Visited a contract packer yesterday. They run their own machines, pay for every repair, and lose people at the end of the line because stacking 20 kg cartons wears them out. They want a mobile palletizing cell: a six-axis collaborative robot arm with its own roller infeed, which they can push from one packing line to the next.

**The job**
- Closed cartons up to 20 kg, from 300 x 250 x 200 mm to 400 x 340 x 300 mm, packed tight on the pallet.
- Six cartons a minute, two shifts.
- Two pallets in turn, 1,219 x 1,016 x 122 mm, stacked to 1.5 m above the floor.
- Their belt hands over at 920 mm.
- Tools must fit ISO 9409-1-80-6-M8, since they own others.

**The site**
- Cell and both pallets inside 3.5 x 3.5 m.
- At most 650 kg without pallets. Two people must be able to roll it.
- One 230 V socket, at most 1,700 W, and 6 bar of air.
- 5 to 35 °C, with cardboard dust.
- Pallet trucks come from both sides, so the floor there must stay open. The machine must stop when somebody walks up (ISO 10218-2, IEC 60204-1).
- No carton may fall in a stop or when the mains fail.

**Upkeep**
- Their own fitters want to change a failed arm drive on site within one shift.

**Business**
- We expect to build 300 a year.
- The works cost should stay under 45,000 euros, or the payback runs past two years and they go on hiring.

Our side is as usual for special machinery: machining, sheet metal, welding, coating and assembly in house. Outside we have foundries, die casters, forges, moulders, formers, extruders, rubber and spring makers, electronics assemblers and the catalogue houses.

---

**Reaching two pallets from one spot**

The farthest carton sets the arm. I put the pallets 385 mm either side of the column's axis. That leaves 5 mm to the strips along the base, and the shoulder turns above 1,550 mm, clear of a full stack. The smallest carton in the far corner of the bottom layer then has its middle 1,365 mm from the axis. With the wrist's offsets taken off, the upper arm (862 mm) and forearm (728.7 mm) must span 1,571 mm of their 1,591.

That also fixes the column's height. With its top at 1,420 mm the corner is just in reach; 100 mm higher it would need 1,638 mm. At the other end, a 300 mm carton lifted over its neighbours in the top layer needs only 1,274 mm. So a fixed column serves every layer, and a lifting column would buy cost, mass and another axis to repair. A gantry loses too: it would have to span 2.8 m, with posts where the trucks drive.

**What the joints must hold**

Carton and vacuum head weigh about 25 kg. At 1.35 m they ask 25 x 9.81 x 1.35 = 330 N m of the shoulder. With the links I estimate up to 600 N m in the worst corner. The gear may average 586 and repeat 802 N m. The arm returns empty, at about 335 N m, so the cubic mean is about 500; acceleration has to be added from the real cycle. Stretched out level, the estimate is 733 N m, so the arm may pass through that pose but not work in it.

The large motor gives 6.5 N m. Through 120:1 at 77 % that is 600 N m without a break; 100:1 would give only 500. Its 2,400 rpm become 120°/s, so a quarter turn takes 0.75 s at full speed, out of a ten-second cycle. The base joint's bearing takes about the same 733 N m as tilting: 2 x 733 / 0.126 = 11.6 kN on its rollers, against a rating of 28 kN.

Six large joints would be simple, but their weight would hang at the wrist. I use three sizes, 170, 142 and 98 mm across: two large, one medium, three small. With the forearm level the elbow must hold an estimated 316 N m, over its rated 281 but under its peak of 433. It comes near that only for moments, when a carton is lifted over the top layer's far corner. Wrist 1 carries 39 N m from head and load alone, and an estimated 63 with the wrists' own weight and a carton 80 mm off centre, against 64 rated and 107 peak.

For the brake, a disc spring clamps a toothed ring between two linings, and a solenoid pin drops between the teeth. At a friction of 0.30 the large one slips at 2 x 0.30 x 630 N x 24.6 mm x 120 = 1,120 N m, about 1.5 times the worst load. Each ring has twelve teeth: with six, the shoulder's could turn by 60° before its pin catches, which is 0.5° at the joint, and a carton at 1.35 m would sink by 12 mm.

**An arm the operator can repair**

A bought arm of this size would take most of the cost aim, so we build it. Each drive is a cartridge: motor, gear, brake, bearing and board in one case that slides into its housing. Radial screws under a rubber band join the links.

Six housing shapes at 300 to 600 a year don't pay for dies, so housings and arm tubes are sand cast in A356 and machined at their seats. The upper tube sees about 5 N/mm² at its neck, so casting and stiffness set its wall. Shafts and flanges are turned, the caps are moulded, and the head's cover is thermoformed.

The harness runs through hollow shafts and twists only between a tie and a bush in each joint. The air hose lies outside in clips, where it can be changed in minutes.

**Holding cartons that stand tight**

Four 250 mm cartons leave 16 mm across a pallet, too little for clamp jaws. So the head lifts by the top with 22 bellows cups of 52 mm. The smallest carton covers ten. At only 0.3 bar on leaky board they hold 10 x 2,124 mm² x 0.03 N/mm² = 640 N against 196 N. Flow valves throttle the uncovered cups. The ejectors' air valves are open without power, so a mains failure doesn't drop the carton; non-return valves help if the air goes too.

**Bringing each carton to the same place**

A camera could find cartons anywhere, but it costs money and needs setting up. Instead the rollers are skewed 13° and drive each carton against a side guide and an end stop. Between guide and near frame there are 381 mm for the widest carton of 340. Rollers at 58 mm pitch put five under the shortest. Each zone of nine has one motor roller, and round belts drive the rest.

**A base that rolls and doesn't tip**

The column is 180 mm square tube with an 8 mm wall, on six M12 bolts. Under 600 N m it bends by 0.13 mrad, or 0.18 mm at 1.35 m.

About the levelling feet, 321 mm from the middle, the reaching arm tips with about 330 N m; the rest of the cell holds with about 1,350. The bases are laser-cut, folded and welded S235, which needs no tooling. The conveyor base bolts to the main base with six M12. Four castors rated 250 kg each carry the lot.

**Watching an open floor**

A fence or light-curtain posts would stand in the trucks' way. Three laser scanners watch instead, one behind the mast and one at the tip of each outrigger. The tips reach 1,525 mm, past the pallets' outer edge at 1,401. A scanner stops the motors and keeps them powered. A stop button halts the arm, drops the brakes and then cuts the 48 V. Lamps, pendant and handles sit on the mast.

**Power and heat**

The controller holds the arm to 1,350 W. With about 100 W at 24 V and supplies at 90 %, the socket gives 1,450 / 0.9 = 1,611 W, which leaves 89 W for computer, pendant and fan. With 1,400 W for the arm it would give about 1,670 W before those three, and a short peak could pass 1,700 W. The price is slightly slower lifts. The 48 V cable is 4 mm² as far as the elbow, behind a 30 A fuse. A filter fan moves 55 m³/h through the controller; the supply's 150 W of loss and up to 89 W from the computer warm that by about 13 K.

**Building and servicing it**

Bases and column are welded first, and the column's top is machined afterwards. Enclosures, mast and outriggers follow, then the conveyor. Drives are built and wired on the bench, and the arm goes up from the foot outward. To change a drive, a fitter takes off the band and the seam screws, frees both leads through a hatch or an open seam, unscrews the output flange and the drive, and slides the cartridge out. Without the seam screws the arm beyond could fall, so it must hang from a hoist before they come out. Its sling points have to be worked out: for each joint the arm's pose, the weight beyond the seam, and where the slings must sit to hold it level.

**Against the brief**

- 20 kg, carton sizes, pallets and 1.5 m stack: met on paper, except for the bottom layer's far corner, which is to be tested for reach and torque. There 19 mm of reach are left with the cups at full length, and only about 6 mm if their bellows draw in by 20 mm. If that falls short, the column must come down by 20 mm, which gives 13 mm more.
- Six a minute, two shifts: to be tested.
- 920 mm handover: met, 895 mm to the rollers' axes plus 25. Tool face: met. The tool flange is turned to the standard's 100 mm and stands 1 mm proud of the hand; at the hand's 98 mm it would fit only tools that centre in its 50 mm bore.
- 3.5 x 3.5 m: met, about 3.2 m wide and 3.0 m long over hoods and cable.
- 650 kg: met by estimate, at 500 to 560 kg. Rolling it by two people: to be tested.
- 1,700 W: to be measured; the arm's limit can be set lower still if peaks pass it. 230 V: met, by a 230 V 12 A inlet. 6 bar: not shown; the ejectors' vacuum at that pressure has to be checked in their data sheet.
- 5 to 35 °C and dust: to be tested.
- Open floor: met; nothing stands along the pallets' outer sides or at their mast ends. Truck forks, about 80 mm high, fit only those ends, as the side notches leave 51 mm; the buyer must still confirm that way in. Both safety standards: to be validated, with the scanners' fields worked out from the measured stopping distance.
- Carton held in a stop and without mains: to be tested; at rest the valves keep the vacuum on. If the compressor stops too, leaky board drains it, so the holding time has to be measured and may call for an air tank.
- Drive changed in a shift: missed until the sling points are worked out; then to be tested.
- 300 a year: the processes suit it.
- 45,000 euros and the payback: not costed; that must be done before release. The fixed column, our own arm, sand castings, tool-free sheet metal and the guide instead of a camera serve it.

Some weak spots stay open. Wrist 1 has no reserve, nor has the shoulder's motor in the worst corner; a joint whose measured torque passes its limit needs a larger gear and motor. Full torque and full speed don't come together. When the brakes drop, the shoulder's ring may turn by one tooth before the pin catches; that alone lets the carton sink by up to 6 mm, and the elbow adds to it. This could still crush a hand, so the drop has to be tested, and also whether the pins catch a moving ring in the narrower gaps; if either fails, rings and pins must change. The model that follows doesn't have the sling points, and can't be released without them. The linings' friction is a catalogue range. Joint travel is limited by software only, which must be safety-rated, and the hose must leave its clips before full turns. The conveyor works in line only, and the fork channels lift the main base alone.

design.py (build123d, millimetres) builds the pieces and their assembly, and ends with product, the parts list, where each made piece names the folder of its shop programs. Its other words: bodies: what moves as one, the first standing still; joins: how the copies of a body hold; joints: a tree, each at 0 in the pose drawn; couples: gears, screws, belts and cables; cables: drawn only; order: each copy with the way it comes from, and how far; show: about six seconds of the product at work; beside: lies by the product; yearly: how many are made in a year; spec: the ratings, loads, sizes and flows of such a product; drives: what moves each axis; tools: tool points with their payload. Part 1 of 6:

FILE: design.py
"""Mobile palletizing cell: a six-axis cobot with a vacuum head on a column, a roller conveyor, a mast and floor scanners."""

import functools
import math
from contextlib import contextmanager
from types import SimpleNamespace as Sizes

from build123d import *


def both(value):
    return -value, value


# ---------------------------------------------------------------- standards
PITCH = {3: 0.5, 4: 0.7, 5: 0.8, 6: 1.0, 8: 1.25, 10: 1.5, 12: 1.75, 16: 2.0}  # ISO 261 coarse
FINE = {6: 0.75, 8: 1.0, 12: 1.0, 16: 1.5, 20: 1.5}  # sensors (IEC 60947-5-2), the tool socket (IEC 61076-2-104), the brake solenoids and cable entries (IEC 60423)
CLEAR = {3: 3.4, 4: 4.5, 5: 5.5, 6: 6.6, 8: 9, 10: 11, 12: 13.5, 16: 16.5}
CAP_HEAD = {3: 5.5, 4: 7, 5: 8.5, 6: 10, 8: 13, 10: 16}  # ISO 4762
BUTTON_HEAD = {3: 5.7, 4: 7.6, 5: 9.5, 6: 10.5, 8: 14, 10: 17.5}  # ISO 7380
NUT_H, NUT_FLATS = {6: 5.2, 8: 6.8, 10: 8.4, 12: 10.8, 16: 14.8}, {6: 10, 8: 13, 10: 16, 12: 18, 16: 24}  # ISO 4032
SUNK_HEAD = 2.24  # ISO 10642, times the thread
LEAD_IN = 0.5
EDGE_BREAK = 0.3  # on the cut edges of large sheets, plates and tubes, where a hand meets them
BAR_EDGE = 0.5  # radius on the long edges of flat bar
SLIP = 0.04  # play of a pilot or a bonded seat
WIDE_SLIP = 0.06  # play of the large pilots between links
CLOSE_SLIP, PRESS = 0.02, 0.02  # play of a bearing ring or a ground pilot; interference of a pin or a hub
RING_FIT = 0.01  # interference of the one ring of each ball bearing that is pressed: k5 on a shaft, M6 in a bore
CABLE_BEND = 3.3  # diameters
CORNER_GAP = 0.3  # between two flanges that are welded edge to edge
RIVET_NUT = {4: (6.1, 8), 5: (7.1, 9), 6: (9.1, 12), 8: (11.1, 14), 10: (13.1, 17), 12: (16.1, 20)}  # hole, and length as set
NUT_HOLE = {d: hole for d, (hole, _) in RIVET_NUT.items()}
CLINCH_HOLE = 8.7  # for a self-clinching nut M6
CIRCLIP = {42: (39.5, 1.75), 38: (36, 1.75), 32: (30.3, 1.5), 28: (26.6, 1.5), 23: (22, 1.2)}  # DIN 471: groove, thickness
KEYWAY = {4: (2.5, 1.8), 2: (1.2, 1)}  # DIN 6885, for each square key: depth in the shaft, and in the hub
GLAND_THREAD = 16
GROMMET = {14: 9, 20: 8, 30: 6, 40: 4, 50: 10, 80: 7}  # length for each hole

# ---------------------------------------------------------------- arm
COLUMN_TOP = 1420
SHOULDER_HEIGHT, UPPER_ARM, FOREARM = 236.3, 862, 728.7
UPPER_ARM_OFFSET, WRIST_OFFSET, WRIST_LENGTH, HAND_LENGTH = 260, 201, 159.3, 154.3
POSE = {"base": 10.5, "shoulder": 39, "elbow": -111.2, "wrist 1": 72.2, "wrist 2": 90, "wrist 3": -10.5}
SEAM = 1  # between a housing's mouth and the socket that turns against it
BAND_T = 1.5
BAND_GRIP = 0.5  # a band is stretched onto its seat by this, on the radius
BULGE = 1.5  # a barrel's radius grows by this from its mouth to its corner
CROWN_SLOPE, CROWN_RISE, CROWN_EDGE = 17, 3, 5
SOCKET_STEP = 5  # a socket's stop shoulder, on the diameter
SUNK = 0.3  # seam screws lie this far under the band
KEY = Sizes(d=4, length=12, proud=4, z=-4, slot=6.5)  # a pin in each spigot clocks it in a slot of the socket, under the band
CAP = Sizes(wall=2, gap=0.2, long=0.5, wide=0.42, rim=1.2, land=5, rib=1.1, play=0.5, cord=2, squeezed=1.6, gland=2.6)
FOOT = Sizes(d=245, rim=20, pcd=210, bolts=6, pocket=25, flare=25, mouth=180, dowel=8, dowel_depth=10, dowel_slot=12, clocking=27)
FOOT.dowel_at = FOOT.clocking + 180 / FOOT.bolts
BASE_PLUG = Sizes(thread=20, thread_length=12, seat=96, z=42, spot=30, d=26, shell=23, socket=24, mated=12, reach=54, drop=50)  # an M23 connector behind the foot

ROTOR_BEARING_W, TAIL_BEARING_W, SEAL_W = 7, 4, 4
BRAKE = Sizes(room=10, ring=2, lining=0.8, plate=1.5, play=0.4, fitted_cone=0.35, teeth=12, tooth_w=5, lift=0.8, solenoid_d=11, solenoid_h=14, thread=8)
SHIELD = Sizes(spigot=4, t=9)
WAVE_WASHER = Sizes(t=0.5, fitted=0.7, free=2.2)
STANDOFF = Sizes(h=8, af=5, stud=10)
BOARD_T, ENCODER_T, TUBE_WALL, LINER_FLANGE = 1.6, 2, 1, 1
OUTPUT_DOWEL = Sizes(d=4, length=12, sunk=5, slot=6, slot_depth=7.5)
SPLINE_SCREWS, BOSS_SCREWS, OUTPUT_SCREWS = 16, 8, 12  # class 12.9; the first two as the gear's catalogue has them

# The harness has 4 mm2 up to the elbow and 1.3 mm2 beyond its fuse. A connector's lengths run from its socket's pins to its plug's tail
TRUNK = Sizes(name="Trunk", kind="XT60", amps=30, cable=7, pitch=7.2, hole=2.7, w=15.6, h=8.4, mouth=16.4, length=28, grams=9)
BRANCH = Sizes(name="Branch", kind="XT30", amps=15, cable=4, pitch=5, hole=1.9, w=10.2, h=5.2, mouth=13.1, length=21, grams=2.5, upright=17.5)
SOCKET_TURN = 20
BUS_LEAD = Sizes(d=1.2, bend=4, rise=12.5, edge=1.4)  # the RS-485 pair leaves the harness at each power plug for a small plug of its own
# The harness twists only between two anchors in each joint: a tie on a bridge over the board, and a bush in the main bearing
BRIDGE = Sizes(t=1.5, slope=45, tip=4, notch=3, arm=1.4, stud=6)  # arm: its width in cable diameters
TIE = Sizes(w=2.5, t=1, head=4)
BUSH = Sizes(length=4, flange=0.8, tight=0.3)
SERVICE_LOOP = Sizes(splay=18, leg=2.4)  # leg: in bend radii
CLIP = Sizes(size=(20, 14, 14), axis=7.5, mouth=0.7, pressed=0.3, in_tube=(120, 80))  # in_tube: from an arm tube's root and from its tip
# A stator's three sleeved pins pass the end shield and plug into contacts in the board
HEAVY_PINS = Sizes(name="Heavy", pitch=12, d=2.4, sleeve=4, hole=5.5, contact=3.7, amps=40)
LIGHT_PINS = Sizes(name="Light", pitch=6, d=1.2, sleeve=2, hole=2.5, contact=2.1, amps=12)


def joint_size(**given):
    """One size of joint. Heights run from the housing's mouth inward."""
    s = Sizes(**given)
    s.shoulder = s.main_w + s.case_flange
    s.collar = s.shoulder + s.main_thread + 5
    s.bulkhead_end = s.gear_end + s.bulkhead
    s.stack_start = s.bulkhead_end + s.winding + 1
    s.brake = s.stack_start + s.stack + s.winding + 1
    s.brake_ring = s.brake + BRAKE.lining
    s.brake_plate = s.brake_ring + BRAKE.ring + BRAKE.lining
    s.brake_clip = s.brake_plate + BRAKE.plate + s.spring_t + BRAKE.fitted_cone
    s.brake_bore, s.flats, s.flats_start = s.hub + BRAKE.play, s.shaft + 0.4, s.brake_plate - BRAKE.lining / 2
    s.shield = s.brake + BRAKE.room
    s.shield_top = s.shield + SHIELD.t
    s.motor_ring = s.shield_top + 1
    s.shaft_end = s.motor_ring + ENCODER_T
    s.output_ring = s.shaft_end + 1
    s.board = s.shield_top + STANDOFF.h
    s.bridge = s.board + BOARD_T + s.bridge_h
    s.rear_d, s.rear_pcd, s.board_d = s.stator + 14, s.stator + 7, s.stator + 16
    s.bearing_seat, s.shaft_bore, s.liner_bore, s.pilot = s.bearing + CLOSE_SLIP, s.tube + 2, s.tube - 3, s.tube + 5
    s.wave_clip = s.gear_end - s.spline_w - CIRCLIP[s.nose][1]
    s.shaft_start = s.wave_clip - s.inner_seal[1] - 2
    s.pin_thread = s.pin + 3
    s.pin_r = (s.bearing + s.pin_thread) / 2 + 1.5
    s.hatch = round(0.4 * s.d)
    s.gland = s.hatch - CAP.play + 2 * CAP.squeezed
    return s


# rated and peak are the gear's limits for average and for repeated torque; at 77 % the motors give 600, 285 and 64 N m without a break
LARGE = joint_size(
    name="Large", d=170, leg=135, port=124, wall=7, blend=18, band=16, socket=156, seam_screw=(5, 16), seam_screws=20, bore=142,
    main_d=162, main_w=26, race=126, rollers=8, main_kn=28, main_pcd=152, main_screw=(5, 35), keeper=25, main_screws=20, main_sink=8, main_thread=11, case_flange=8,
    out_pcd=88, out_screw=(8, 30), gear=40, ratio=120, seat=13, gear_end=64, cup=102, boss=64, boss_t=8, boss_hole=32, boss_pcd=50, boss_screw=(10, 20),
    spline=135, spline_w=17, spline_pcd=120, spline_screw=(6, 25), bulkhead=18, spring_d=56, spring_t=0.9, spring_cone=1.25, pin=5, key=(4, 14), bridge_h=15, bridge_w=12,
    stator=115, air_gap=83, rotor=74, stack=30, winding=7, pins=HEAVY_PINS, wire_r=48, shaft_plug=TRUNK, port_plug=TRUNK, bus=((49.5, 16), (26.5, -18)),
    shaft=40, nose=38, hub=42, bearing=52, bearing_name=6808, seal=47, tube=25, inner_seal=(32, 4), tail=32, tail_name=6705,
    motor="48 V 2400 rpm, 6.5 Nm, 21 Nm peak", rated=586, peak=802, speed=120, amps=(28, 38),
    grams=dict(stator=1200, rotor=240, spline=780, flex=330, wave=590, outer=1400, inner=1350, bearing=33, tail=7))
MEDIUM = joint_size(
    name="Medium", d=142, leg=116.3, port=101, wall=6, blend=13, band=14, socket=129, seam_screw=(5, 16), seam_screws=16, bore=117,
    main_d=134, main_w=22, race=103, rollers=7, main_kn=20, main_pcd=125, main_screw=(4, 35), keeper=25, main_screws=16, main_sink=5, main_thread=11, case_flange=9,
    out_pcd=70, out_screw=(6, 25), gear=32, ratio=100, seat=10, gear_end=52, cup=82, boss=52, boss_t=6, boss_hole=26, boss_pcd=40, boss_screw=(8, 16),
    spline=110, spline_w=14, spline_pcd=100, spline_screw=(5, 25), bulkhead=14, spring_d=50, spring_t=0.75, spring_cone=1.05, pin=5, key=(4, 10), bridge_h=15, bridge_w=10,
    stator=94, air_gap=68, rotor=59, stack=26, winding=6, pins=HEAVY_PINS, wire_r=39, shaft_plug=BRANCH, port_plug=TRUNK, bus=((35.5, 5), (14.5, -11)),
    shaft=35, nose=32, hub=38, bearing=47, bearing_name=6807, seal=42, tube=20, inner_seal=(26, 4), tail=27, tail_name=6704,
    motor="48 V 2500 rpm, 3.7 Nm, 11 Nm peak", rated=281, peak=433, speed=150, amps=(17, 27),
    grams=dict(stator=620, rotor=140, spline=420, flex=170, wave=300, outer=850, inner=740, bearing=29, tail=6))
SMALL = joint_size(
    name="Small", d=98, leg=83.3, port=75, wall=5, blend=11, band=12, socket=86, seam_screw=(4, 12), seam_screws=8, bore=77,
    main_d=90, main_w=12, race=67, rollers=4, main_kn=7, main_pcd=83, main_screw=(3, 20), keeper=12, main_screws=12, main_sink=4, main_thread=9, case_flange=5,
    out_pcd=46, out_screw=(4, 20), gear=20, ratio=100, seat=7, gear_end=36, cup=51, boss=32, boss_t=4, boss_hole=16, boss_pcd=24, boss_screw=(5, 10),
    spline=70, spline_w=7.5, spline_pcd=62, spline_screw=(3, 16), bulkhead=13, spring_d=36, spring_t=0.45, spring_cone=0.7, pin=3, key=(2, 6), bridge_h=6, bridge_w=7,
    stator=60, air_gap=43, rotor=37, stack=15, winding=4, pins=LIGHT_PINS, wire_r=26.5, shaft_plug=BRANCH, port_plug=BRANCH, bus=((14, 28), (31.5, -1.5)),
    shaft=25, nose=23, hub=28, bearing=37, bearing_name=6805, seal=32, tube=15, inner_seal=(21, 3), tail=21, tail_name=6702,
    motor="48 V 3500 rpm, 0.83 Nm, 2.6 Nm peak", rated=64, peak=107, speed=210, amps=(5.5, 10),
    grams=dict(stator=140, rotor=34, spline=100, flex=60, wave=80, outer=225, inner=205, bearing=22, tail=4))
FOOT.h = SHOULDER_HEIGHT - LARGE.leg - SEAM
FOREARM_OFFSET = WRIST_OFFSET - WRIST_LENGTH
UPPER_TUBE = Sizes(root=LARGE, tip=MEDIUM, length=UPPER_ARM - LARGE.port - MEDIUM.port, bell=22, neck=85, neck_d=148, root_wall=11, tip_wall=5)
FORE_TUBE = Sizes(root=MEDIUM, tip=SMALL, length=FOREARM - MEDIUM.port - SMALL.port, bell=12, neck=105, neck_d=115, root_wall=4, tip_wall=4)
SPIGOT_WALL, SPIGOT_RAMP = 11, 14

# The tool face is ISO 9409-1-80-6-M8
TOOL = Sizes(length=HAND_LENGTH - SMALL.leg - SEAM, flange_t=14, rim=100, pcd=80, pilot=50, pilot_depth=6, pin=8, pin_at=30,
             sensor_d=76, sensor_h=14, sensor_pcd=63, floor=11, room=78, board_d=60, board_pcd=48, socket_z=-21, sensor_lead=(-11.5, 0), socket_plug=(0, 17), bus=(0, -7.5))
TOOL.floor_top = TOOL.flange_t + TOOL.sensor_h + TOOL.floor - TOOL.length

# ---------------------------------------------------------------- gripper
GRIP = Sizes(length=486, width=182, corner=14, plate=8, drop=100, stem=64, stem_flange=22, stem_pcd=48, stem_bore=36,
             columns=(40, 101, 162, 223), row=70, channel=10, channel_depth=2, gasket=1, squeezed=0.8, lid=4,
             lid_corner=6, lid_margin=6.5, screw_line=10.5, screw_x=range(30, 231, 40),
             skirt=14, rim_gap=0.4, top=(190, 112), post_h=70, wall=2.5, cup_d=52, cup_h=47, cup_thread=6, post=(74, 38), port_x=140,
             opening=96, elbow_hole=22, lead_in=(66, 14), lead_hole=7, vents=(20, 61, 69), vent_w=6, vent_depth=34)
GRIP.cups = [(side * x, y) for side in (-1, 1) for x in GRIP.columns for y in (-GRIP.row, 0, GRIP.row) if y or x > GRIP.stem]
# Each of the two vacuum zones has a lid that is screwed down along both sides of every channel
GRIP.lid_screws = [(x, y + aside) for y in (-GRIP.row, 0, GRIP.row) for aside in both(GRIP.screw_line) for x in GRIP.screw_x
                   if y or GRIP.columns[1] < x < GRIP.port_x or x > GRIP.columns[2]]
GRIP.lid_screws += [(GRIP.columns[1] - GRIP.screw_line, 0)] + [(GRIP.columns[2] + GRIP.screw_line, y) for y in both(GRIP.row / 2)]
GRIP.height = GRIP.squeezed + GRIP.lid + GRIP.post_h + GRIP.wall
EJECTOR = Sizes(size=(28, 70, 32), screw_pitch=54)
HOSE = Sizes(d=8, elbow_h=16, elbow_tilt=25, elbow_arm=22, coupling=30, clips=(150, 480))
BANJO = Sizes(h=14, arm=22, arm_z=5.5, tube=6)  # on each ejector's air port, for the tube between them

# ---------------------------------------------------------------- bases and column
BASE = Sizes(length=1200, half=372, top_half=318, top=180, floor=25, t=5, rib=12, inner_rib=146, window=(110, 50), window_z=110,
             window_r=15, strip_t=1.5, strip_lip=4, bolts=[(-275, 158), (-150, 158), (150, 158), (275, 158), (-45, 62), (45, 62)], foot=(520, 321))
FORK = Sizes(y=180, w=190, h=90, t=4)  # a 520 mm pallet jack lifts the main base alone, from the end where the conveyor base unbolts
LUG = Sizes(size=(60, 92), t=12, z=45, spindle=80, notch=140, access=30, corner=116, corner_hole=88)
BALLAST = Sizes(size=(436, 170), t=20)
STOP_BAR = Sizes(t=8, h=40, z=90, screws=(-560, -190, 190, 560), sensor=-470)
COLUMN = Sizes(side=180, wall=8, corner=16, plate=20, foot=(250, 320), top_d=255, top_t=25, top_thread=17.5, dowel_depth=12, bolts=((-100, 0, 100), both(138)), pad=(280, 340), pad_t=15,
               gussets=(60, 32), gusset_t=8, gusset_h=120, gusset_at=62, hole=60, outlet=(35, 810), gland=(60, 1300))
COLUMN.start = BASE.top + COLUMN.plate
REAR = Sizes(length=225, top=140, top_half=322, half=362, bottom=80, spine=80, spine_h=95, castor=(765, 278))
TRAY = Sizes(length=448, x=366, half=112, flange=150, h=23, t=3, bolts=(both(200), both(134)), fixings=(both(150), both(55)), hole=80)
FRONT = Sizes(length=740, half=352, top=140, t=5, joint=8, tie=-1083, spare=((-1178, -825), both(313)), open_holes=((-1000, 300, 14), (-1058, 322, 7)))
FRONT.x = -BASE.length / 2 - FRONT.joint
FRONT.corner = (FRONT.x - FRONT.length + FRONT.t, FRONT.half - FRONT.t)
FRONT.foot = (FRONT.corner[0] + LUG.corner_hole, FRONT.corner[1] - LUG.corner_hole)  # 215 beyond the conveyor module's centre of gravity, so that it stands alone
WING = Sizes(x=-610, root=461, tip=205, span=310, tab=(65, 300), castor=(-770, 587), hatch=(-738, 405))
HATCH = Sizes(size=(150, 90), t=2, pitch=116, hole=56, slot=(36, 18))
DUCT = Sizes(x=(-815, -654, -631, -609), half=122, rise=35, slot_x=-720, screws=([-674], both(106)), opening=(175, 170), opening_x=-712)
CASTOR = Sizes(plate=(100, 75), pitch=(80, 55), t=4, head=18, crown=6, h=135, wheel=100, wheel_w=32, trail=35)
OUTRIGGER = Sizes(x=-640, z=70, outer=(50, 100, 4), inner=(40, 90, 4), outer_y=(365, 1190), inner_y=(885, 1513), end_t=8, slot=(1175, 1450),
                  screws=(925, 1150), guard_pitch=60, cable_y=1360)
# An outrigger hangs under its wing by a pad; places are from the pad's middle, with y outward
PAD = Sizes(size=(110, 190), t=15, at=(-670, 555), knob=(30, 65), screws=[(-43, 16), (-43, 74)], plate=(80, 48), plate_t=2, plate_at=(10, 74), plate_screw=(30, 86), plate_eye=(-18, 77))
GUARD = Sizes(t=4, width=206, nose=25, back=70, bottom=8, top=278, hood_at=105, hood_z=235, spare_pitch=162, spare_z=256)
HOOD = Sizes(t=3, w=112, h=104, roof=112, tray=124, tray_w=120, lip=40, hole_z=25, pitch=70, scanner_x=65)
SCANNER_POST = Sizes(w=150, depth=30, t=3, z=(50, 290), screws_z=90, hood_z=247, cable_x=795)

# ---------------------------------------------------------------- conveyor
NEST_PLAY = 0.5  # on each side, where one folded and coated piece slides into another
CONVEYOR = Sizes(x=-1383, length=1170, half=255, inner=215, top=940, bottom=831, inner_bottom=872, t=3,
                 cross_x=(-1734, -1023), cross_t=10, cross_z=(833, 866), screw_z=(852, 918), eyes=(-1305, -1195, -1085, -975, -865), eye_z=927, cable_z=850)
ROLLER = Sizes(count=18, d=50, length=424, axle=460, hexagon=11, pitch=58, skew=13, z=895, belt=4, belt_r=22, rows=(105, 155), motors=(4, 13))
ROLLER.x = [CONVEYOR.x + ROLLER.pitch * ((ROLLER.count - 1) / 2 - k) for k in range(ROLLER.count)]
ROLLER.stagger = ROLLER.pitch * math.sin(math.radians(ROLLER.skew))
ROLLER.spacing = ROLLER.pitch * math.cos(math.radians(ROLLER.skew))
LEG = Sizes(x=(-1345, -885), w=86, depth=50, t=3, lower=(212, 668), upper=(480, 868), screws_z=(570, 640), slots=((245, 350), (440, 540)), stud=100, stud_y=230, plate=10)
DECK_PLATE = Sizes(x=(-1397, -840), half=287, t=10, knobs=[(-1300, 165), (-870, 160)], screws=[(-1177, -117), (-923, -117), (-923, 117)],
                   pivot=(-985, 0), plunger=(-1292, 0), hole=(-901, 0), hole_d=50)
GUIDE = Sizes(t=12, h=30, x=(-1960, -822), y=166, z=968, brackets=(-1900, -1410, -920), screws_y=(226, 244), bracket_w=30, bracket_t=3)
END_STOP = Sizes(t=12, h=35, x=-816, half=245, screw_y=235)
INFEED = Sizes(x=(-1950, -1836), chamfer=30, z=(560, 864), t=2)
STOP_BUTTON = Sizes(x=-1645, z=800, box=(100, 56, 40), bracket=(100, 92), t=3)

# ---------------------------------------------------------------- mast, enclosures, air unit, pallets
MAST = Sizes(x=686, y=121, post=50, wall=4, top=1360, head=(1260, 1350), t=3, knobs_z=(200, 1295), screw_z=1335,
             handle_z=1145, handle=160, handle_lean=20, cable_z=1300, shoe=(125, 85), shoe_t=8, shelf=(80, 225), shelf_y=106,
             foot=150, foot_t=12, foot_pitch=120, heel=(50, 56), heel_screw=5)
MAST.start = REAR.top + MAST.foot_t
MAST.shoe_at = (MAST.x - 31 + MAST.shoe[0] / 2, REAR.top + MAST.shoe[1] / 2)
MAST.heel_at = (MAST.x + (MAST.post + MAST.heel[0]) / 2, MAST.start + MAST.heel[1] / 2)
MAST.box_x = MAST.x + (MAST.post + MAST.shelf[0]) / 2
CRADLE = Sizes(t=4, w=186, top=1410, flat=87, slope=66, length=200, leg=85, lamp_y=50, lamp_x=31, pendant_at=75, ears=(213, 28))
PENDANT = Sizes(size=(300, 231, 50), corner=28, seam=38, hang_y=48, lift=20, play=0.5, grip=(44, 80, 10), grip_at=(102, -45), screws=(both(128), (-93, 10, 50, 90)),
                boot=(16, 9, 170), cable=6, bight_z=330, clip=(-128, 1250))
HANGER_STUD = Sizes(pitch=185, neck=10, neck_h=7, head=22, h=12)
SHEET, DOOR, DOOR_GAP, DOOR_INSET, DOOR_LIP, LOCK_IN, HINGE_PITCH = 2, 20, 2, 5, 18, 45, 18
GASKET = Sizes(w=10, t=3)
LOUVRE = Sizes(size=(135, 140), t=4, hole=(104, 112), depth=5, slats=11, pitch=9, z=90)
FAN = Sizes(side=92, depth=38, duct=88, hub=36, blades=7, blade_w=26, blade_pitch=40, z=112)
INLET_FLATS = 14.5  # across the mains inlet's barrel
ISOLATOR = Sizes(plate=70, t=8, screws=48, collar=62, lobes=6)
DOOR_LOOP = Sizes(w=60, sag=90)  # slack in the isolator's lead to the breaker, for the open door
CAM = Sizes(w=18, t=3, square=6, reach=38, ramp=(4, 1.5), ramp_length=14)
HINGE = Sizes(w=30, length=56, t=3, pin_z=4, knuckle=7)
CONTROLLER = Sizes(name="Controller", w=448, h=288, d=220, x=-TRAY.x, hinge=1, opens=90, locks=(0,), handle=120, studs=[(x - 85, 55) for x in (0, HANGER_STUD.pitch)],
                   filter=(125, 72), filter_hole=(98, 46), filter_y=-92, back_studs=(both(204), [126]), earth=(190, -115))
CABINET = Sizes(name="Cabinet", w=390, h=488, d=200, x=375, hinge=-1, opens=90, locks=both(148), isolator=(-85, 135), inlet=(-200, 60), earth=(-130, -90),
                inlet_earth=(150, -160))
DRIVE_BOX = Sizes(name="Roller box", w=400, h=420, d=212, x=-1036, z=590, hinge=-1, opens=80, locks=(-30,), screws_x=(-1081, -952), screws_z=748)
HANGER = Sizes(x=(-1100, -935), t=3, screws_y=both(120), tab=(45, 85))
AIR = Sizes(y=-10, reach=268, leg=62, z=(830, 1125), t=5, screws_z=(870, 1085), screws_y=35, unit=(222, 975), box=(185, 980), ears=84, ear_t=5.5)
EARTH = Sizes(h=10, base=(456, -24))  # weld studs beside the mains inlet, in the mains enclosures, on their doors and under the deck
PALLET = Sizes(length=1219, width=1016, board=16, stringer=(38, 90), x=26, y=385)

# Bought boxes, (width, height, depth)
MODULES = {"Arm power supply": (120, 200, 110), "Control computer": (230, 130, 70), "Breaker": (36, 90, 70), "Cell power supply": (80, 125, 115),
           "Safety controller": (110, 110, 110), "Roller driver": (110, 150, 35), "Valve box": (130, 230, 60), "Button box": (60, 180, 45)}


# ================================================================ features that many pieces share
ON, UNDER = (Align.CENTER, Align.CENTER, Align.MIN), (Align.CENTER, Align.CENTER, Align.MAX)
X, Y, Z = Vector(1, 0, 0), Vector(0, 1, 0), Vector(0, 0, 1)
FLIP = Rot(180, 0, 0)


def at(point, out, x_dir=None):
    """A place whose z points out of the work."""
    return Plane(point, x_dir=x_dir, z_dir=out).location


def ring(pcd, count, z, out=Z, start=0):
    """Places on a bolt circle."""
    return [Rot(0, 0, start + 360 * k / count) * at((pcd / 2, 0, z), out) for k in range(count)]


def grid(xs, ys, z, out=Z):
    return [at((x, y, z), out) for x in xs for y in ys]


def half_section(*corners):
    """The sketch of a turned piece from (diameter, z) corners; a third number chamfers that corner."""
    plain, points = [Vector(c[0] / 2, c[1]) for c in corners], []
    for k, corner in enumerate(corners):
        neighbours = (plain[k - 1], plain[(k + 1) % len(plain)])
        points += [plain[k] + (n - plain[k]).normalized() * corner[2] for n in neighbours] if corner[2:] else [plain[k]]
    return outline([(p.X, p.Y) for p in points], Plane.XZ)


def outline(points, plane=Plane.XY, corner=0):
    """A sketch of straight sides."""
    clockwise = sum((b[0] - a[0]) * (b[1] + a[1]) for a, b in zip(points, [*points[1:], points[0]])) > 0
    with BuildSketch(plane) as sketch:
        Polygon(*(points[::-1] if clockwise else points), align=None)
        if corner:
            fillet(sketch.vertices(), corner)
    return sketch.sketch


def rounded(length, width, corner, plane=Plane.XY):
    with BuildSketch(plane) as sketch:
        RectangleRounded(length, width, corner)
    return sketch.sketch


def folded(path, t, plane):
    """The section of a bent sheet. The metal lies left of the path; inside radii are one thickness."""
    face = [Vector(p) for p in path]
    lefts = [Z.cross((b - a).normalized()) for a, b in zip(face, face[1:])]
    back = [p + (a + b) * (t / (1 + a.dot(b))) for p, a, b in zip(face, [lefts[0], *lefts], [*lefts, lefts[-1]])]
    with BuildSketch(plane) as sketch:
        Polygon(*face, *back[::-1], align=None)
        for k in range(1, len(face) - 1):
            radii = (2 * t, t) if lefts[k - 1].cross(lefts[k]).Z > 0 else (t, 2 * t)
            for corner, radius in zip((face[k], back[k]), radii):
                fillet(sketch.vertices().sort_by_distance(corner)[0], radius)
    return sketch.sketch


def flange(start, end, t, height, lip=0, ears=(0, 0)):
    """Folds a flange up from an edge of a sheet that lies on z = 0, left of start-end. Its outside stands 2 t beyond that edge.
    Clear of the bends, its wall runs on by an ear at each end."""
    edge = Vector(end) - Vector(start)
    path = [(-t, 0), (2 * t, 0), (2 * t, height)] + [(2 * t - lip, height)] * bool(lip)
    extrude(folded(path, t, Plane(Vector(start), x_dir=edge.cross(Z), z_dir=-edge)), edge.length, dir=edge.normalized())
    if any(ears):
        with Locations(at(Vector(start), Z, edge)):
            block((-ears[0], edge.length + ears[1]), (-2 * t, -t), (2 * t, height - 2 * t * bool(lip)))


def fold_pan(corners, t, heights, lip=0):
    """A floor with a flange of each height, from corner to corner. Flanges that follow each other meet edge to edge."""
    extrude(outline(corners), t)
    ear, closed = t - CORNER_GAP / 2, len(heights) == len(corners)
    for k, height in enumerate(heights):
        flange(corners[k], corners[(k + 1) % len(corners)], t, height, lip, (ear * (closed or k > 0), ear * (closed or k < len(heights) - 1)))


def cut_edges(sheet, t):
    """The edges of a sheet's outline, slots and windows on both faces, each with the normal of a face beside it."""
    normals = {}
    for face in sheet.faces():
        for edge in face.edges().filter_by(lambda e: not e.is_closed):
            normals.setdefault(edge, []).append(face.normal_at(edge @ 0.5))
    return {edge: pair[0] for edge, pair in normals.items() if len(pair) == 2 and pair[0].get_angle(pair[1]) > 60 and abs(edge.length - t) > 0.01}


def break_edges(sheet, t, size, free=lambda middle: True):
    """Chamfers a sheet's cut edges. free tells by an edge's middle whether it lies clear of the welds."""
    if size:
        chamfer([edge for edge in cut_edges(sheet, t) if free(edge @ 0.5)], size)


def break_straight_edges(sheet, t, size, free):
    """Likewise where flanges end inside the outline: each chamfer stops at the bend."""
    side = size * math.sqrt(2)
    for edge, normal in cut_edges(sheet, t).items():
        if size and edge.geom_type == GeomType.LINE and free(edge @ 0.5):
            with Locations(at(edge @ 0.5, edge % 0.5, normal) * Rot(0, 0, 45)):
                Box(side, side, edge.length, mode=Mode.SUBTRACT)


def corners_of(xs, ys):
    return [(xs[1], ys[1]), (xs[0], ys[1]), (xs[0], ys[0]), (xs[1], ys[0])]


def slot(where, length, width, depth):
    """Cut from a place into the work, along its x."""
    with BuildSketch(Plane(where)) as sketch:
        SlotOverall(length, width)
    extrude(sketch.sketch, -depth, mode=Mode.SUBTRACT)


def flatted_hole(where, d, flats, depth):
    """A round hole with two flats along its place's x."""
    with BuildSketch(Plane(where)) as sketch:
        Circle(d / 2)
        Rectangle(2 * d, flats, mode=Mode.INTERSECT)
    extrude(sketch.sketch, -depth, mode=Mode.SUBTRACT)


def shell_seam(length, width, corner, z):
    """The groove where the two halves of a bought case meet."""
    with BuildSketch(Plane.XY.offset(z)) as sketch:
        Rectangle(length + 2, width + 2)
        RectangleRounded(length - 2, width - 2, corner - 1, mode=Mode.SUBTRACT)
    extrude(sketch.sketch, 1, mode=Mode.SUBTRACT)


def holes(places, d, depth):
    with Locations(*places):
        Cylinder(d / 2, depth, align=UNDER, mode=Mode.SUBTRACT)


def blind_threads(places, d, depth):
    """Tapped holes, with the tap drill's two further pitches."""
    holes(places, d, depth)
    holes(places, round(d - PITCH[d], 1), depth + 2 * PITCH[d])


def countersunk(places, d, depth, sunk=0.0):
    holes(places, CLEAR[d], depth)
    mouth = SUNK_HEAD * d / 2 + sunk + 0.3
    with Locations(*[p * Pos(0, 0, 0.3) for p in places]):
        Cone(CLEAR[d] / 2, mouth, mouth - CLEAR[d] / 2, align=UNDER, mode=Mode.SUBTRACT)


def hexagon(af, z, height, mode=Mode.ADD):
    with BuildSketch(Plane.XY.offset(z)) as sketch:
        RegularPolygon(af / 2, 6, major_radius=False)
    extrude(sketch.sketch, height, mode=mode)


def block(xs, ys, zs, mode=Mode.ADD):
    with Locations((sum(xs) / 2, sum(ys) / 2, sum(zs) / 2)):
        Box(*(abs(b - a) for a, b in (xs, ys, zs)), mode=mode)


# ================================================================ standard parts
def make_ring(bore, d, width, edge=0):
    with BuildPart() as piece:
        with BuildSketch():
            Circle(d / 2)
            Circle(bore / 2, mode=Mode.SUBTRACT)
        extrude(amount=width)
        if edge:
            chamfer(piece.edges().filter_by(GeomType.CIRCLE), edge)
    return piece.part


def make_rod(d, length):
    with BuildPart() as rod:
        Cylinder(d / 2, length, align=UNDER)
    return rod.part


def make_cap_screw(d, length):
    with BuildPart() as screw:
        revolve(half_section((0, -length), (d, -length, d / 10), (d, 0), (CAP_HEAD[d], 0), (CAP_HEAD[d], d, d / 10), (0, d)), Axis.Z)
        hexagon(0.8 * d, d, -0.55 * d, Mode.SUBTRACT)
    return screw.part


def make_button_screw(d, length):
    head = BUTTON_HEAD[d]
    with BuildPart() as screw:
        revolve(half_section((0, -length), (d, -length, d / 10), (d, 0), (head, 0), (0.9 * head, 0.22 * d), (0.8 * d, 0.55 * d), (0, 0.55 * d)), Axis.Z)
        hexagon(0.62 * d, 0.55 * d, -0.35 * d, Mode.SUBTRACT)
    return screw.part


def make_sunk_screw(d, length):
    with BuildPart() as screw:
        revolve(half_section((0, -length), (d, -length, d / 10), (d, (1 - SUNK_HEAD) * d / 2), (SUNK_HEAD * d, 0), (0, 0)), Axis.Z)
        hexagon(0.62 * d, 0, -0.4 * d, Mode.SUBTRACT)
    return screw.part


def make_bolt(d, length):
    with BuildPart() as bolt:
        Cylinder(d / 2, length, align=UNDER)
        hexagon(NUT_FLATS[d], 0, 0.625 * d)
    return bolt.part


def make_nut(d, height):
    with BuildPart() as nut:
        hexagon(NUT_FLATS[d], 0, height)
        Hole(d / 2)
    return nut.part


def make_lock_nut(d):
    with BuildPart() as nut:
        hexagon(NUT_FLATS[d], 0, NUT_H[d])
        Cylinder(0.75 * d, 1.35 * NUT_H[d], align=ON)
        Hole(d / 2)
    return nut.part


def make_rivet_nut(d):
    """Flush with the sheet at z = 0. Its small countersunk head and the bulge behind the sheet are left off"""
    hole, length = RIVET_NUT[d]
    with BuildPart() as nut:
        revolve(half_section((CLEAR[d], 0), (hole, 0), (hole, -length, 0.4), (d, -length), (d, d + 1 - length), (CLEAR[d], d + 1 - length)), Axis.Z)
    return nut.part


def make_clinch_nut():
    with BuildPart() as nut:
        revolve(half_section((6, -0.9), (CLINCH_HOLE, -0.9), (CLINCH_HOLE, 0), (11, 0), (11, 4), (6, 4)), Axis.Z)
    return nut.part


def make_circlip(d):
    """Without its lugs"""
    groove, t = CIRCLIP[d]
    with BuildPart() as clip:
        add(make_ring(groove, round(1.16 * d), t))
        block((0, d), both(1.5), (0, t), Mode.SUBTRACT)
    return clip.part


def make_grommet(hole):
    """Its membrane grips the cable. Where several cables pierce it, the membrane is drawn open"""
    d, bore = hole + 0.3, 5 if hole <= 20 else hole - 2.4
    with BuildPart() as grommet:
        revolve(half_section((bore, 0), (hole - 2, 0), (hole - 2, -GROMMET[hole]), (d, -GROMMET[hole], 0.4), (d, 0), (hole + 4, 0), (hole + 4, 1.5, 0.5), (bore, 1.5)), Axis.Z)
    return grommet.part


def make_hole_plug():
    """Its ribs are drawn pressed flat"""
    d, depth = LUG.access + 0.08, DECK_PLATE.t - 2
    with BuildPart() as plug:
        revolve(half_section((0, -depth), (d, -depth, 1), (d, 0), (LUG.access + 3, 0), (LUG.access, 0.8), (14, 0.8), (14, 2 - depth), (0, 2 - depth)), Axis.Z)
    return plug.part


def make_dowel(d, length):
    with BuildPart() as pin:
        revolve(half_section((0, 0), (d, 0, d / 10), (d, length, d / 10), (0, length)), Axis.Z)
    return pin.part


def standoff_thread(d, height):
    return min(2 * d, height - 1.5)


def make_standoff(d, af, height, stud):
    with BuildPart() as post:
        hexagon(af, 0, height)
        Cylinder(d / 2, stud, align=UNDER)
        holes([Pos(0, 0, height)], d, standoff_thread(d, height))
    return post.part


def make_parallel_key(side, length):
    """DIN 6885 A"""
    with BuildPart() as key:
        with BuildSketch():
            SlotOverall(length, side)
        extrude(amount=side)
    return key.part


def make_cable_gland():
    """The insert that squeezes the cable is left out"""
    with BuildPart() as gland:
        revolve(half_section((0, -8), (GLAND_THREAD, -8), (GLAND_THREAD, 0), (15.2, 0), (15.2, 5.5), (21.2, 5.5), (21.2, 19), (15.2, 25), (0, 25)), Axis.Z)
        hexagon(19, 0, 3.5)
        Hole(5)
    return gland.part


def make_clip(bore):
    length, w, h = CLIP.size
    with BuildPart() as clip:
        extrude(rounded(length, w, 2), h)
        holes([at((length / 2, 0, CLIP.axis), X)], bore, length)
        block(both(length / 2), both(CLIP.mouth * bore / 2), (CLIP.axis, h), Mode.SUBTRACT)
    return clip.part


# ================================================================ arm: hole patterns
def seam_places(s, sunk=0.0, d=None):
    """Radial screws under a seam band. The socket ends at z = 0 and lies below it."""
    r = d / 2 if d else s.d / 2 - BAND_T - sunk
    return [Rot(0, 0, 360 * (k + 0.5) / s.seam_screws) * at((r, 0, -s.band / 2), X) for k in range(s.seam_screws)]


def key_place(s):
    return at((-s.socket / 2, 0, KEY.z), -X)


def cut_key_slot(s, place):
    with Locations(place):
        block((-s.d / 2, 1 - s.socket / 2), both((KEY.d + SLIP) / 2), (-KEY.slot, 0), Mode.SUBTRACT)


def port_of(s, leg=None):
    return at((s.port, 0, leg or s.leg), X, -Z)


def hatch_of(leg):
    """The middle of an elbow's corner, looking out through its cap."""
    return at((0, 0, leg), Z - X, Z + X)


def main_places(s, z):
    return ring(s.main_pcd, s.main_screws, z, -Z)


def keeper_places(s, z):
    return ring(s.main_pcd, 2, z, -Z, 180 / s.main_screws)


def output_places(s, z):
    return ring(s.out_pcd, OUTPUT_SCREWS, z, -Z, 180 / OUTPUT_SCREWS)


def output_dowel(s, z):
    return Pos((s.cup + 3) / 2, 0, z)


def spline_places(s, z):
    return ring(s.spline_pcd, SPLINE_SCREWS, z, -Z)


def rear_places(s, z):
    return ring(s.rear_pcd, 4, z, Z, 45)


def terminal_places(s, z):
    return grid((0, *both(s.pins.pitch)), [-s.wire_r], z)


def shaft_socket(s):
    """On the board, between the pins of the socket that faces the hollow shaft; x points to its lead."""
    plug = s.shaft_plug
    tail = CABLE_BEND * plug.cable - (s.liner_bore - plug.cable) / 2 + 1
    return Rot(0, 0, SOCKET_TURN) * Pos(tail + plug.length, 0, s.board + BOARD_T) * Rot(0, 0, 180)


def port_socket(s):
    """Likewise for the socket that faces the side port; its plug ends at the board's edge."""
    plug, aside = s.port_plug, round(s.port_plug.w)
    tail = math.floor(math.sqrt((s.board_d / 2) ** 2 - (aside + plug.w / 2) ** 2))
    return Pos(tail - plug.length, -aside, s.board + BOARD_T)


def board_ports(s):
    """The plug, its socket's place and the bus socket's point, toward the hollow shaft and toward the side port."""
    return list(zip((s.shaft_plug, s.port_plug), (shaft_socket(s), port_socket(s)), s.bus))


def tie_place(s):
    """On the harness, in its bend into the hollow shaft: z runs along it, and x out of the bend."""
    plug, bend = s.shaft_plug, CABLE_BEND * s.shaft_plug.cable
    return shaft_socket(s) * Pos(plug.length, 0, plug.h / 2 - bend) * Rot(0, BRIDGE.slope, 0) * at((0, 0, bend), X, Z)


def bridge_frame(s):
    return Rot(0, 0, SOCKET_TURN) * Pos(0, 0, s.bridge)


def bridge_places(s, z):
    """The two of the board's four standoffs that stand beside its plugs."""
    return rear_places(s, z)[::3]


def keyway_place(s):
    """On the floor of the keyway under the wave generator."""
    return at((s.nose / 2 - KEYWAY[s.key[0]][0], 0, s.gear_end - s.spline_w / 2), X, Z)


def brake_plug(s):
    return Vector(-BRAKE.solenoid_d, s.pin_r, s.board + BOARD_T)


def hatch_land(s):
    """How far the spot face under a cap lies from the middle of the corner."""
    return round(math.sqrt((s.d / 2 + BULGE) ** 2 - (s.hatch / 2 + CAP.land) ** 2), 1)


# ================================================================ arm: housings, caps and tubes
def crown_plane(s, below=0.0):
    slope = math.radians(CROWN_SLOPE)
    return Plane((s.d / 2, 0, s.leg + s.d / 2 + CROWN_RISE), z_dir=(-math.sin(slope), 0, math.cos(slope))).offset(-below)


def housing_skin(s, leg, crowned=False, grow=0.0):
    """A barrel along z that blends into a side port along x, and ends in a ball or a slanted crown."""
    r, lean = s.d / 2 + grow, math.degrees(BULGE / leg)
    with BuildPart() as skin:
        with BuildSketch(Plane.XZ.rotated((0, 0, 180))):
            with BuildLine():
                if crowned:
                    Polyline((0, 0), (r, 0), (r + BULGE, s.band), (r + BULGE, leg + s.d), (0, leg + s.d), close=True)
                else:
                    ball = CenterArc((0, leg), r + BULGE, -lean, 90 + lean)
                    Polyline(ball @ 1, (0, 0), (r, 0), ball @ 0)
            make_face()
        revolve(axis=Axis.Z)
        with BuildSketch(Plane(port_of(s, leg))):
            Circle(r)
        extrude(amount=-s.port)
        fillet([e for e in skin.edges() if 1 < e.center().X < s.port - 1 and e.geom_type not in (GeomType.LINE, GeomType.CIRCLE)], s.blend - grow)
        if crowned:
            split(bisect_by=crown_plane(s), keep=Keep.BOTTOM)
            fillet(skin.faces().filter_by(crown_plane(s))[0].edges(), CROWN_EDGE)
    return skin.part


def housing_room(s, leg, crowned=False, drive=True):
    """The cored room, with stock in the mouth."""
    r = s.d / 2 + BULGE - s.wall
    if drive:
        wide, narrow = (s.main_d - SOCKET_STEP) / 2, (s.bore - SOCKET_STEP) / 2
        mouth = [(wide, 0), (wide, s.shoulder - 5), (narrow, s.shoulder - 2.5), (narrow, s.collar - 2), (r, s.collar + 6)]
    else:
        mouth = [((s.socket - SOCKET_STEP) / 2, 0), ((s.socket - SOCKET_STEP) / 2, s.band + 4), (r, s.band + 14)]
    with BuildPart() as room:
        with BuildSketch(Plane.XZ.rotated((0, 0, 180))):
            with BuildLine():
                if crowned:
                    Polyline((0, 0), *mouth, (r, leg + s.d), (0, leg + s.d), close=True)
                else:
                    Polyline((0, leg + r), (0, 0), *mouth, (r, leg))
                    CenterArc((0, leg), r, 0, 90)
            make_face()
            fillet([vertices().sort_by_distance(corner)[0] for corner in (mouth[1], mouth[-1])], 3)
        revolve(axis=Axis.Z)
        if crowned:
            split(bisect_by=crown_plane(s, s.wall), keep=Keep.BOTTOM)
            fillet(room.faces().filter_by(crown_plane(s))[0].edges(), 3)
        with BuildSketch(Plane(port_of(s, leg))):
            Circle((s.socket - SOCKET_STEP) / 2)
        extrude(amount=-s.port)
        if crowned:
            split(bisect_by=crown_plane(s, s.wall), keep=Keep.BOTTOM)
    return room.part


def cut_socket(s, place):
    """A bore for the next link's spigot, the band's seat round it, the seam screws' holes and the key's slot."""
    seat = s.d - 2 * BAND_T
    bore = half_section((0, 0), (s.socket + 2 * LEAD_IN, 0), (s.socket, -LEAD_IN), (s.socket, -s.band), (0, -s.band))
    rebate = half_section((seat, 0), (s.d + 4, 0), (s.d + 4, -s.band), (seat, -s.band))
    for section in (bore, rebate):
        revolve(place * section, Axis(place), mode=Mode.SUBTRACT)
    countersunk([place * p for p in seam_places(s)], s.seam_screw[0], (seat - s.socket) / 2 + 1, SUNK)
    cut_key_slot(s, place)


def make_housing(s, crowned=False, drive=True):
    leg = s.leg if drive else s.port
    with BuildPart() as housing:
        add(housing_skin(s, leg, crowned))
        add(housing_room(s, leg, crowned, drive), mode=Mode.SUBTRACT)
        cut_socket(s, port_of(s, leg))
        if drive:  # the drive's seat and its screws
            wide = s.main_d + 0.2
            revolve(half_section((0, 0), (wide + 2 * LEAD_IN, 0), (wide, LEAD_IN), (wide, s.shoulder), (s.bore, s.shoulder, LEAD_IN),
                                 (s.bore, s.collar + 3), (0, s.collar + 3)), Axis.Z, mode=Mode.SUBTRACT)
            blind_threads(main_places(s, s.shoulder), s.main_screw[0], s.main_thread)
        else:
            cut_socket(s, FLIP)
        if not crowned:  # the hatch under the cap reaches the board's plugs
            with Locations(hatch_of(leg) * Pos(0, 0, hatch_land(s))):
                Cylinder(s.hatch, s.d / 4, align=ON, mode=Mode.SUBTRACT)
                Cylinder(s.hatch / 2, 2 * s.wall, align=UNDER, mode=Mode.SUBTRACT)
                Cylinder(s.gland / 2, CAP.gland, align=UNDER, mode=Mode.SUBTRACT)
    return housing.part


def cap_skin(s, height):
    """The housing's corner, grown to this height above a cap's underside; z points out from the middle of the corner."""
    return hatch_of(s.leg).inverse() * housing_skin(s, s.leg, grow=CAP.gap + height)


def cap_dome(s):
    with BuildPart() as dome:
        for z, shrink in ((s.d / 8, 0), (s.d, s.d / 30)):
            with BuildSketch(Plane.XY.offset(z)):
                Ellipse(CAP.long * s.d - shrink, CAP.wide * s.d - shrink)
        loft()
        add(cap_skin(s, CAP.wall), mode=Mode.INTERSECT)
    return dome.part


def cap_ribs(s):
    """The spigot that the hatch's O-ring grips, and the rib that stops on the spot face"""
    land, seat, rib = hatch_land(s), s.hatch - CAP.play, s.hatch + 4
    root = lambda d: (d, math.sqrt((s.d / 2 + BULGE + CAP.gap + CAP.wall / 2) ** 2 - (d / 2) ** 2))
    with BuildPart() as ribs:
        revolve(half_section(root(seat + 0.2), (seat, land), (seat, land - 3), (seat - 1, land - 4.5), (seat - 2 * CAP.rib, land - 4.5), root(seat - 2 * CAP.rib - 0.3)), Axis.Z)
        revolve(half_section(root(rib - 0.2), (rib, land), (rib + 2 * CAP.rib, land), root(rib + 2 * CAP.rib + 0.2)), Axis.Z)
    return ribs.part


def make_cap(s):
    with BuildPart() as cap:
        add(cap_dome(s))
        add(cap_skin(s, 0), mode=Mode.SUBTRACT)
        side = cap.faces().filter_by(GeomType.BSPLINE).sort_by(SortBy.AREA)[-1]
        chamfer([edge for edge in cap.edges(Select.NEW) if edge in side.edges()], CAP.rim)  # the rim ends in a land
        add(cap_ribs(s))
    return cap.part


def make_cap_seal(s):
    with BuildPart() as seal:
        Torus((s.hatch - 1 + CAP.cord) / 2, CAP.cord / 2)
    return seal.part


def make_band(s):
    return make_ring(s.d - 2 * (BAND_T + BAND_GRIP), s.d, s.band)


def tube_flank(tube, inset=0.0):
    """Part of the line of an arm tube's side: two arcs from the bell down to the neck. Returns their two ends."""
    bell, neck = Vector(tube.root.d / 2 - inset, tube.bell), Vector(tube.neck_d / 2 - inset, tube.neck)
    middle = (bell + neck) / 2
    TangentArc(bell, middle, tangent=(0, 1))
    TangentArc(neck, middle, tangent=(0, -1))
    return bell, neck


def tube_room(tube):
    """The cored room, which leaves a thick spigot at each end."""
    root, tip = tube.root.socket / 2 - SPIGOT_WALL, tube.tip.socket / 2 - SPIGOT_WALL
    start, end = -tube.root.band, tube.length + tube.tip.band
    with BuildPart() as room:
        with BuildSketch(Plane.XZ):
            with BuildLine():
                bell, neck = tube_flank(tube, tube.root_wall)
                Polyline(neck, (tube.tip.d / 2 - tube.tip_wall, tube.length - SPIGOT_RAMP), (tip, tube.length - 2), (tip, end), (0, end), (0, start), (root, start), (root, 2), bell)
            make_face()
            fillet([vertices().sort_by_distance(corner)[0] for corner in (bell, (tube.tip.d / 2, tube.length - SPIGOT_RAMP))], 6)
        revolve(axis=Axis.Z)
    return room.part


def tube_ends(tube):
    return (tube.root, Pos()), (tube.tip, Pos(0, 0, tube.length) * FLIP)

def make_arm_tube(tube):
    root, tip = (tube.root.socket - WIDE_SLIP) / 2, (tube.tip.socket - WIDE_SLIP) / 2
    start, end = LEAD_IN - tube.root.band, tube.length + tube.tip.band - LEAD_IN
    with BuildPart() as link:
        with BuildSketch(Plane.XZ):
            with BuildLine():
                bell, neck = tube_flank(tube)
                Polyline(neck, (tube.tip.d / 2, tube.length), (tip, tube.length), (tip, end - LEAD_IN), (tip - LEAD_IN, end), (0, end),
                         (0, start), (root - LEAD_IN, start), (root, start + LEAD_IN), (root, 0), (bell.X, 0), bell)
            make_face()
        revolve(axis=Axis.Z)
        add(tube_room(tube), mode=Mode.SUBTRACT)
        for s, place in tube_ends(tube):
            holes([place * p for p in seam_places(s, d=s.socket)], s.seam_screw[0], SPIGOT_WALL + 1)
            holes([place * key_place(s)], KEY.d - PRESS, KEY.length)
    return link.part


def foot_bolts(z):
    return ring(FOOT.pcd, FOOT.bolts, z, Z, FOOT.clocking)


def foot_dowels(z, out):
    return ring(FOOT.pcd, 2, z, out, FOOT.dowel_at)


def light_lead():
    """Where the light band's lead leaves the foot"""
    return at((LARGE.d / 2 - BAND_T, 0, FOOT.h - LARGE.band + 2), X + Z)


def base_socket():
    """Between two bolts, over the round dowel hole; x points up."""
    return Rot(0, 0, FOOT.dowel_at) * at((BASE_PLUG.seat, 0, BASE_PLUG.z), X, Z)


def foot_blank():
    s, seat = LARGE, FOOT.h - 2 * LARGE.band
    with BuildPart() as blank:
        revolve(half_section((FOOT.mouth, 0), (FOOT.d, 0, 1), (FOOT.d, FOOT.rim - 1), (s.d + 18, seat - 10), (s.d + 4, seat), (s.d - 2 * BAND_T, seat),
                             (s.d - 2 * BAND_T, FOOT.h), (s.socket, FOOT.h, LEAD_IN), (s.socket, FOOT.h - s.band),
                             (s.socket - SOCKET_STEP, FOOT.h - s.band), (s.socket - SOCKET_STEP, seat), (FOOT.mouth, FOOT.rim + 10)), Axis.Z)
    return blank.part


def pocket_flanks():
    """The two sides of a bolt's pocket, each from its round end to beyond the rim; x points outward from the bolt."""
    flank = lambda side, along: Vector(along, side * FOOT.pocket / 2).rotate(Axis.Z, side * FOOT.flare)
    return [(flank(side, 0), flank(side, FOOT.pocket)) for side in (-1, 1)]


def make_foot():
    s, (right, left) = LARGE, pocket_flanks()
    dowel_hole, dowel_slot = foot_dowels(0, Z)
    with BuildPart() as foot:
        add(foot_blank())
        with BuildSketch(Plane.XY.offset(FOOT.rim)):
            with PolarLocations(FOOT.pcd / 2, FOOT.bolts, FOOT.clocking):
                Circle(FOOT.pocket / 2)
                Polygon(*right, *left[::-1], align=None)
        extrude(amount=FOOT.h, mode=Mode.SUBTRACT)
        holes(foot_bolts(FOOT.rim), CLEAR[10], FOOT.rim)
        holes([dowel_hole * FLIP], FOOT.dowel + CLOSE_SLIP, FOOT.dowel_depth)
        slot(dowel_slot * FLIP, FOOT.dowel_slot, FOOT.dowel + SLIP, FOOT.dowel_depth)  # points at the round hole, so the dowels' pitch is free
        holes([base_socket() * FLIP], BASE_PLUG.spot, FOOT.d / 2 - BASE_PLUG.seat)
        holes([base_socket()], BASE_PLUG.thread, BASE_PLUG.seat - s.socket / 2)
        holes([light_lead() * Pos(0, 0, 3)], CLEAR[3], 18)
        countersunk([Pos(0, 0, FOOT.h) * p for p in seam_places(s)], s.seam_screw[0], s.wall, SUNK)
        cut_key_slot(s, Pos(0, 0, FOOT.h))
    return foot.part


def make_base_socket():
    """Its contacts, which click in from behind, are left out"""
    p = BASE_PLUG
    with BuildPart() as socket:
        revolve(half_section((0, -p.thread_length), (p.thread, -p.thread_length, 1), (p.thread, 0), (p.d, 0), (p.d, 3), (p.shell, 3), (p.shell, p.socket, 1), (0, p.socket)), Axis.Z)
        hexagon(p.shell + 1, 3, 5)
    return socket.part


def base_plug_tail():
    return at((-BASE_PLUG.drop, 0, BASE_PLUG.reach), -X)


def make_base_plug():
    p, mouth = BASE_PLUG, BASE_PLUG.socket - BASE_PLUG.mated
    with BuildPart() as plug:
        revolve(half_section((0, p.socket), (p.shell, p.socket), (p.shell, mouth), (p.d + 1, mouth, 1), (p.d + 1, p.socket + p.mated, 1), (p.d - 2, p.socket + p.mated),
                             (p.d - 2, p.reach + p.d / 2, 2), (0, p.reach + p.d / 2)), Axis.Z)
        revolve(base_plug_tail() * half_section((0, 0), (22, 0, 4), (22, -16), (19, -16), (19, -p.drop), (0, -p.drop)), Axis(base_plug_tail()))
    return plug.part


# ================================================================ arm: the drive in each housing
def make_drive_case(s):
    body, end, rim = s.bore - WIDE_SLIP, s.shield + SHIELD.spigot, s.main_d - 0.5
    with BuildPart() as case:
        revolve(half_section(
            (s.spline + SLIP, s.main_w - 2, LEAD_IN), (body, s.main_w - 2, LEAD_IN), (body, s.main_w), (rim, s.main_w), (rim, s.shoulder, LEAD_IN),
            (body, s.shoulder), (body, s.bulkhead_end + 5, 1), (s.rear_d, s.bulkhead_end + 5), (s.rear_d, end, LEAD_IN),
            (s.stator + SLIP, end, LEAD_IN), (s.stator + SLIP, s.stack_start), (s.stator - 2, s.stack_start), (s.stator - 2, s.bulkhead_end),
            (s.bearing_seat, s.bulkhead_end, LEAD_IN), (s.bearing_seat, s.bulkhead_end - ROTOR_BEARING_W), (s.seal, s.bulkhead_end - ROTOR_BEARING_W),
            (s.seal, s.gear_end + 1, LEAD_IN), (s.cup + 4, s.gear_end + 1), (s.cup + 4, s.gear_end), (s.spline + SLIP, s.gear_end)), Axis.Z)
        holes(main_places(s, s.main_w), CLEAR[s.main_screw[0]], s.case_flange)
        holes(keeper_places(s, s.main_w), s.main_screw[0], s.case_flange)
        blind_threads(spline_places(s, s.gear_end), s.spline_screw[0], s.spline_screw[1] - s.spline_w + 2)
        blind_threads(rear_places(s, end), 3, 8)
    return case.part


def shaft_seats(s):
    """The ground seats (diameter, from, to) of the wave generator, the seal with the front bearing, and the rear bearing."""
    journal = s.shaft + RING_FIT
    return [(round(1.001 * s.nose, 2), s.shaft_start, s.gear_end), (journal, s.gear_end, s.bulkhead_end), (journal, s.shield, s.shaft_end)]


def tail_seat(s):
    """The ground bore for the bearing that steadies the output shaft's far end."""
    return s.tail - RING_FIT, s.shaft_end - TAIL_BEARING_W, s.shaft_end


def shaft_grooves(s):
    """The circlips' grooves (diameter, from, to), each with its play on the side that carries no load."""
    (front, t), (rear, u) = CIRCLIP[s.nose], CIRCLIP[s.hub]
    return [(front, s.wave_clip, s.wave_clip + t + 0.1), (rear, s.brake_clip - 0.1, s.brake_clip + u)]


def shaft_blank(s, stock=0.0):
    (nose, start, _), (journal, _, _), (_, _, end) = [(d + 2 * stock, a, b) for d, a, b in shaft_seats(s)]
    (tail, floor, _), (seal, seal_w), edge = tail_seat(s), s.inner_seal, 0.3 + stock
    with BuildPart() as blank:
        revolve(half_section(
            (seal, start, 0.3), (nose, start, edge), (nose, s.gear_end), (journal, s.gear_end, edge), (journal, s.bulkhead_end), (s.hub, s.bulkhead_end),
            (s.hub, s.stack_start - 2), (s.rotor + 3, s.stack_start - 2), (s.rotor + 3, s.stack_start), (s.rotor - SLIP, s.stack_start),
            (s.rotor - SLIP, s.brake, LEAD_IN), (s.hub, s.brake), (s.hub, s.shield, 0.3), (journal, s.shield), (journal, end, edge),
            (tail - 2 * stock, end, edge), (tail - 2 * stock, floor), (s.shaft_bore, floor), (s.shaft_bore, start + seal_w + 0.5), (seal, start + seal_w + 0.5)), Axis.Z)
    return blank.part


def make_rotor_shaft(s):
    with BuildPart() as shaft:
        add(shaft_blank(s))
        for d, start, end in shaft_grooves(s):
            revolve(half_section((d, start), (d + 4, start), (d + 4, end), (d, end)), Axis.Z, mode=Mode.SUBTRACT)
        slot(keyway_place(s) * FLIP, s.key[1], s.key[0], s.key[0])  # the key is as large as the hollow nose's wall allows
        for side in (-1, 1):  # two flats drive the brake's pressure plate
            block(both(s.hub), (side * s.flats / 2, side * s.hub), (s.flats_start, s.shield), Mode.SUBTRACT)
    return shaft.part


def make_end_shield(s):
    """The rear bearing slides in it against a wave washer."""
    floor = ROTOR_BEARING_W + WAVE_WASHER.fitted
    with BuildPart() as shield:
        revolve(half_section((s.bearing_seat, 0, LEAD_IN), (s.stator, 0, 0.3), (s.stator, SHIELD.spigot), (s.rear_d, SHIELD.spigot), (s.rear_d, SHIELD.t, 0.3),
                             (s.bearing - 5, SHIELD.t), (s.bearing - 5, floor), (s.bearing_seat, floor)), Axis.Z)
        holes(rear_places(s, SHIELD.t), CLEAR[3], SHIELD.t)
        holes([Pos(0, s.pin_r, SHIELD.t)], s.pin_thread, SHIELD.t)
        holes(terminal_places(s, SHIELD.t), s.pins.hole, SHIELD.t)
    return shield.part


def make_brake_ring(s):
    root, tip = s.pin_r - s.pin / 2 - 1, s.pin_r + s.pin / 2 - 0.5
    with BuildPart() as star:
        with BuildSketch():
            Circle(root)
            with PolarLocations(root, BRAKE.teeth, 180 / BRAKE.teeth):  # the pin meets a gap
                Rectangle(2 * (tip - root), BRAKE.tooth_w)
            Circle(s.brake_bore / 2, mode=Mode.SUBTRACT)
        extrude(amount=BRAKE.ring)
    return star.part
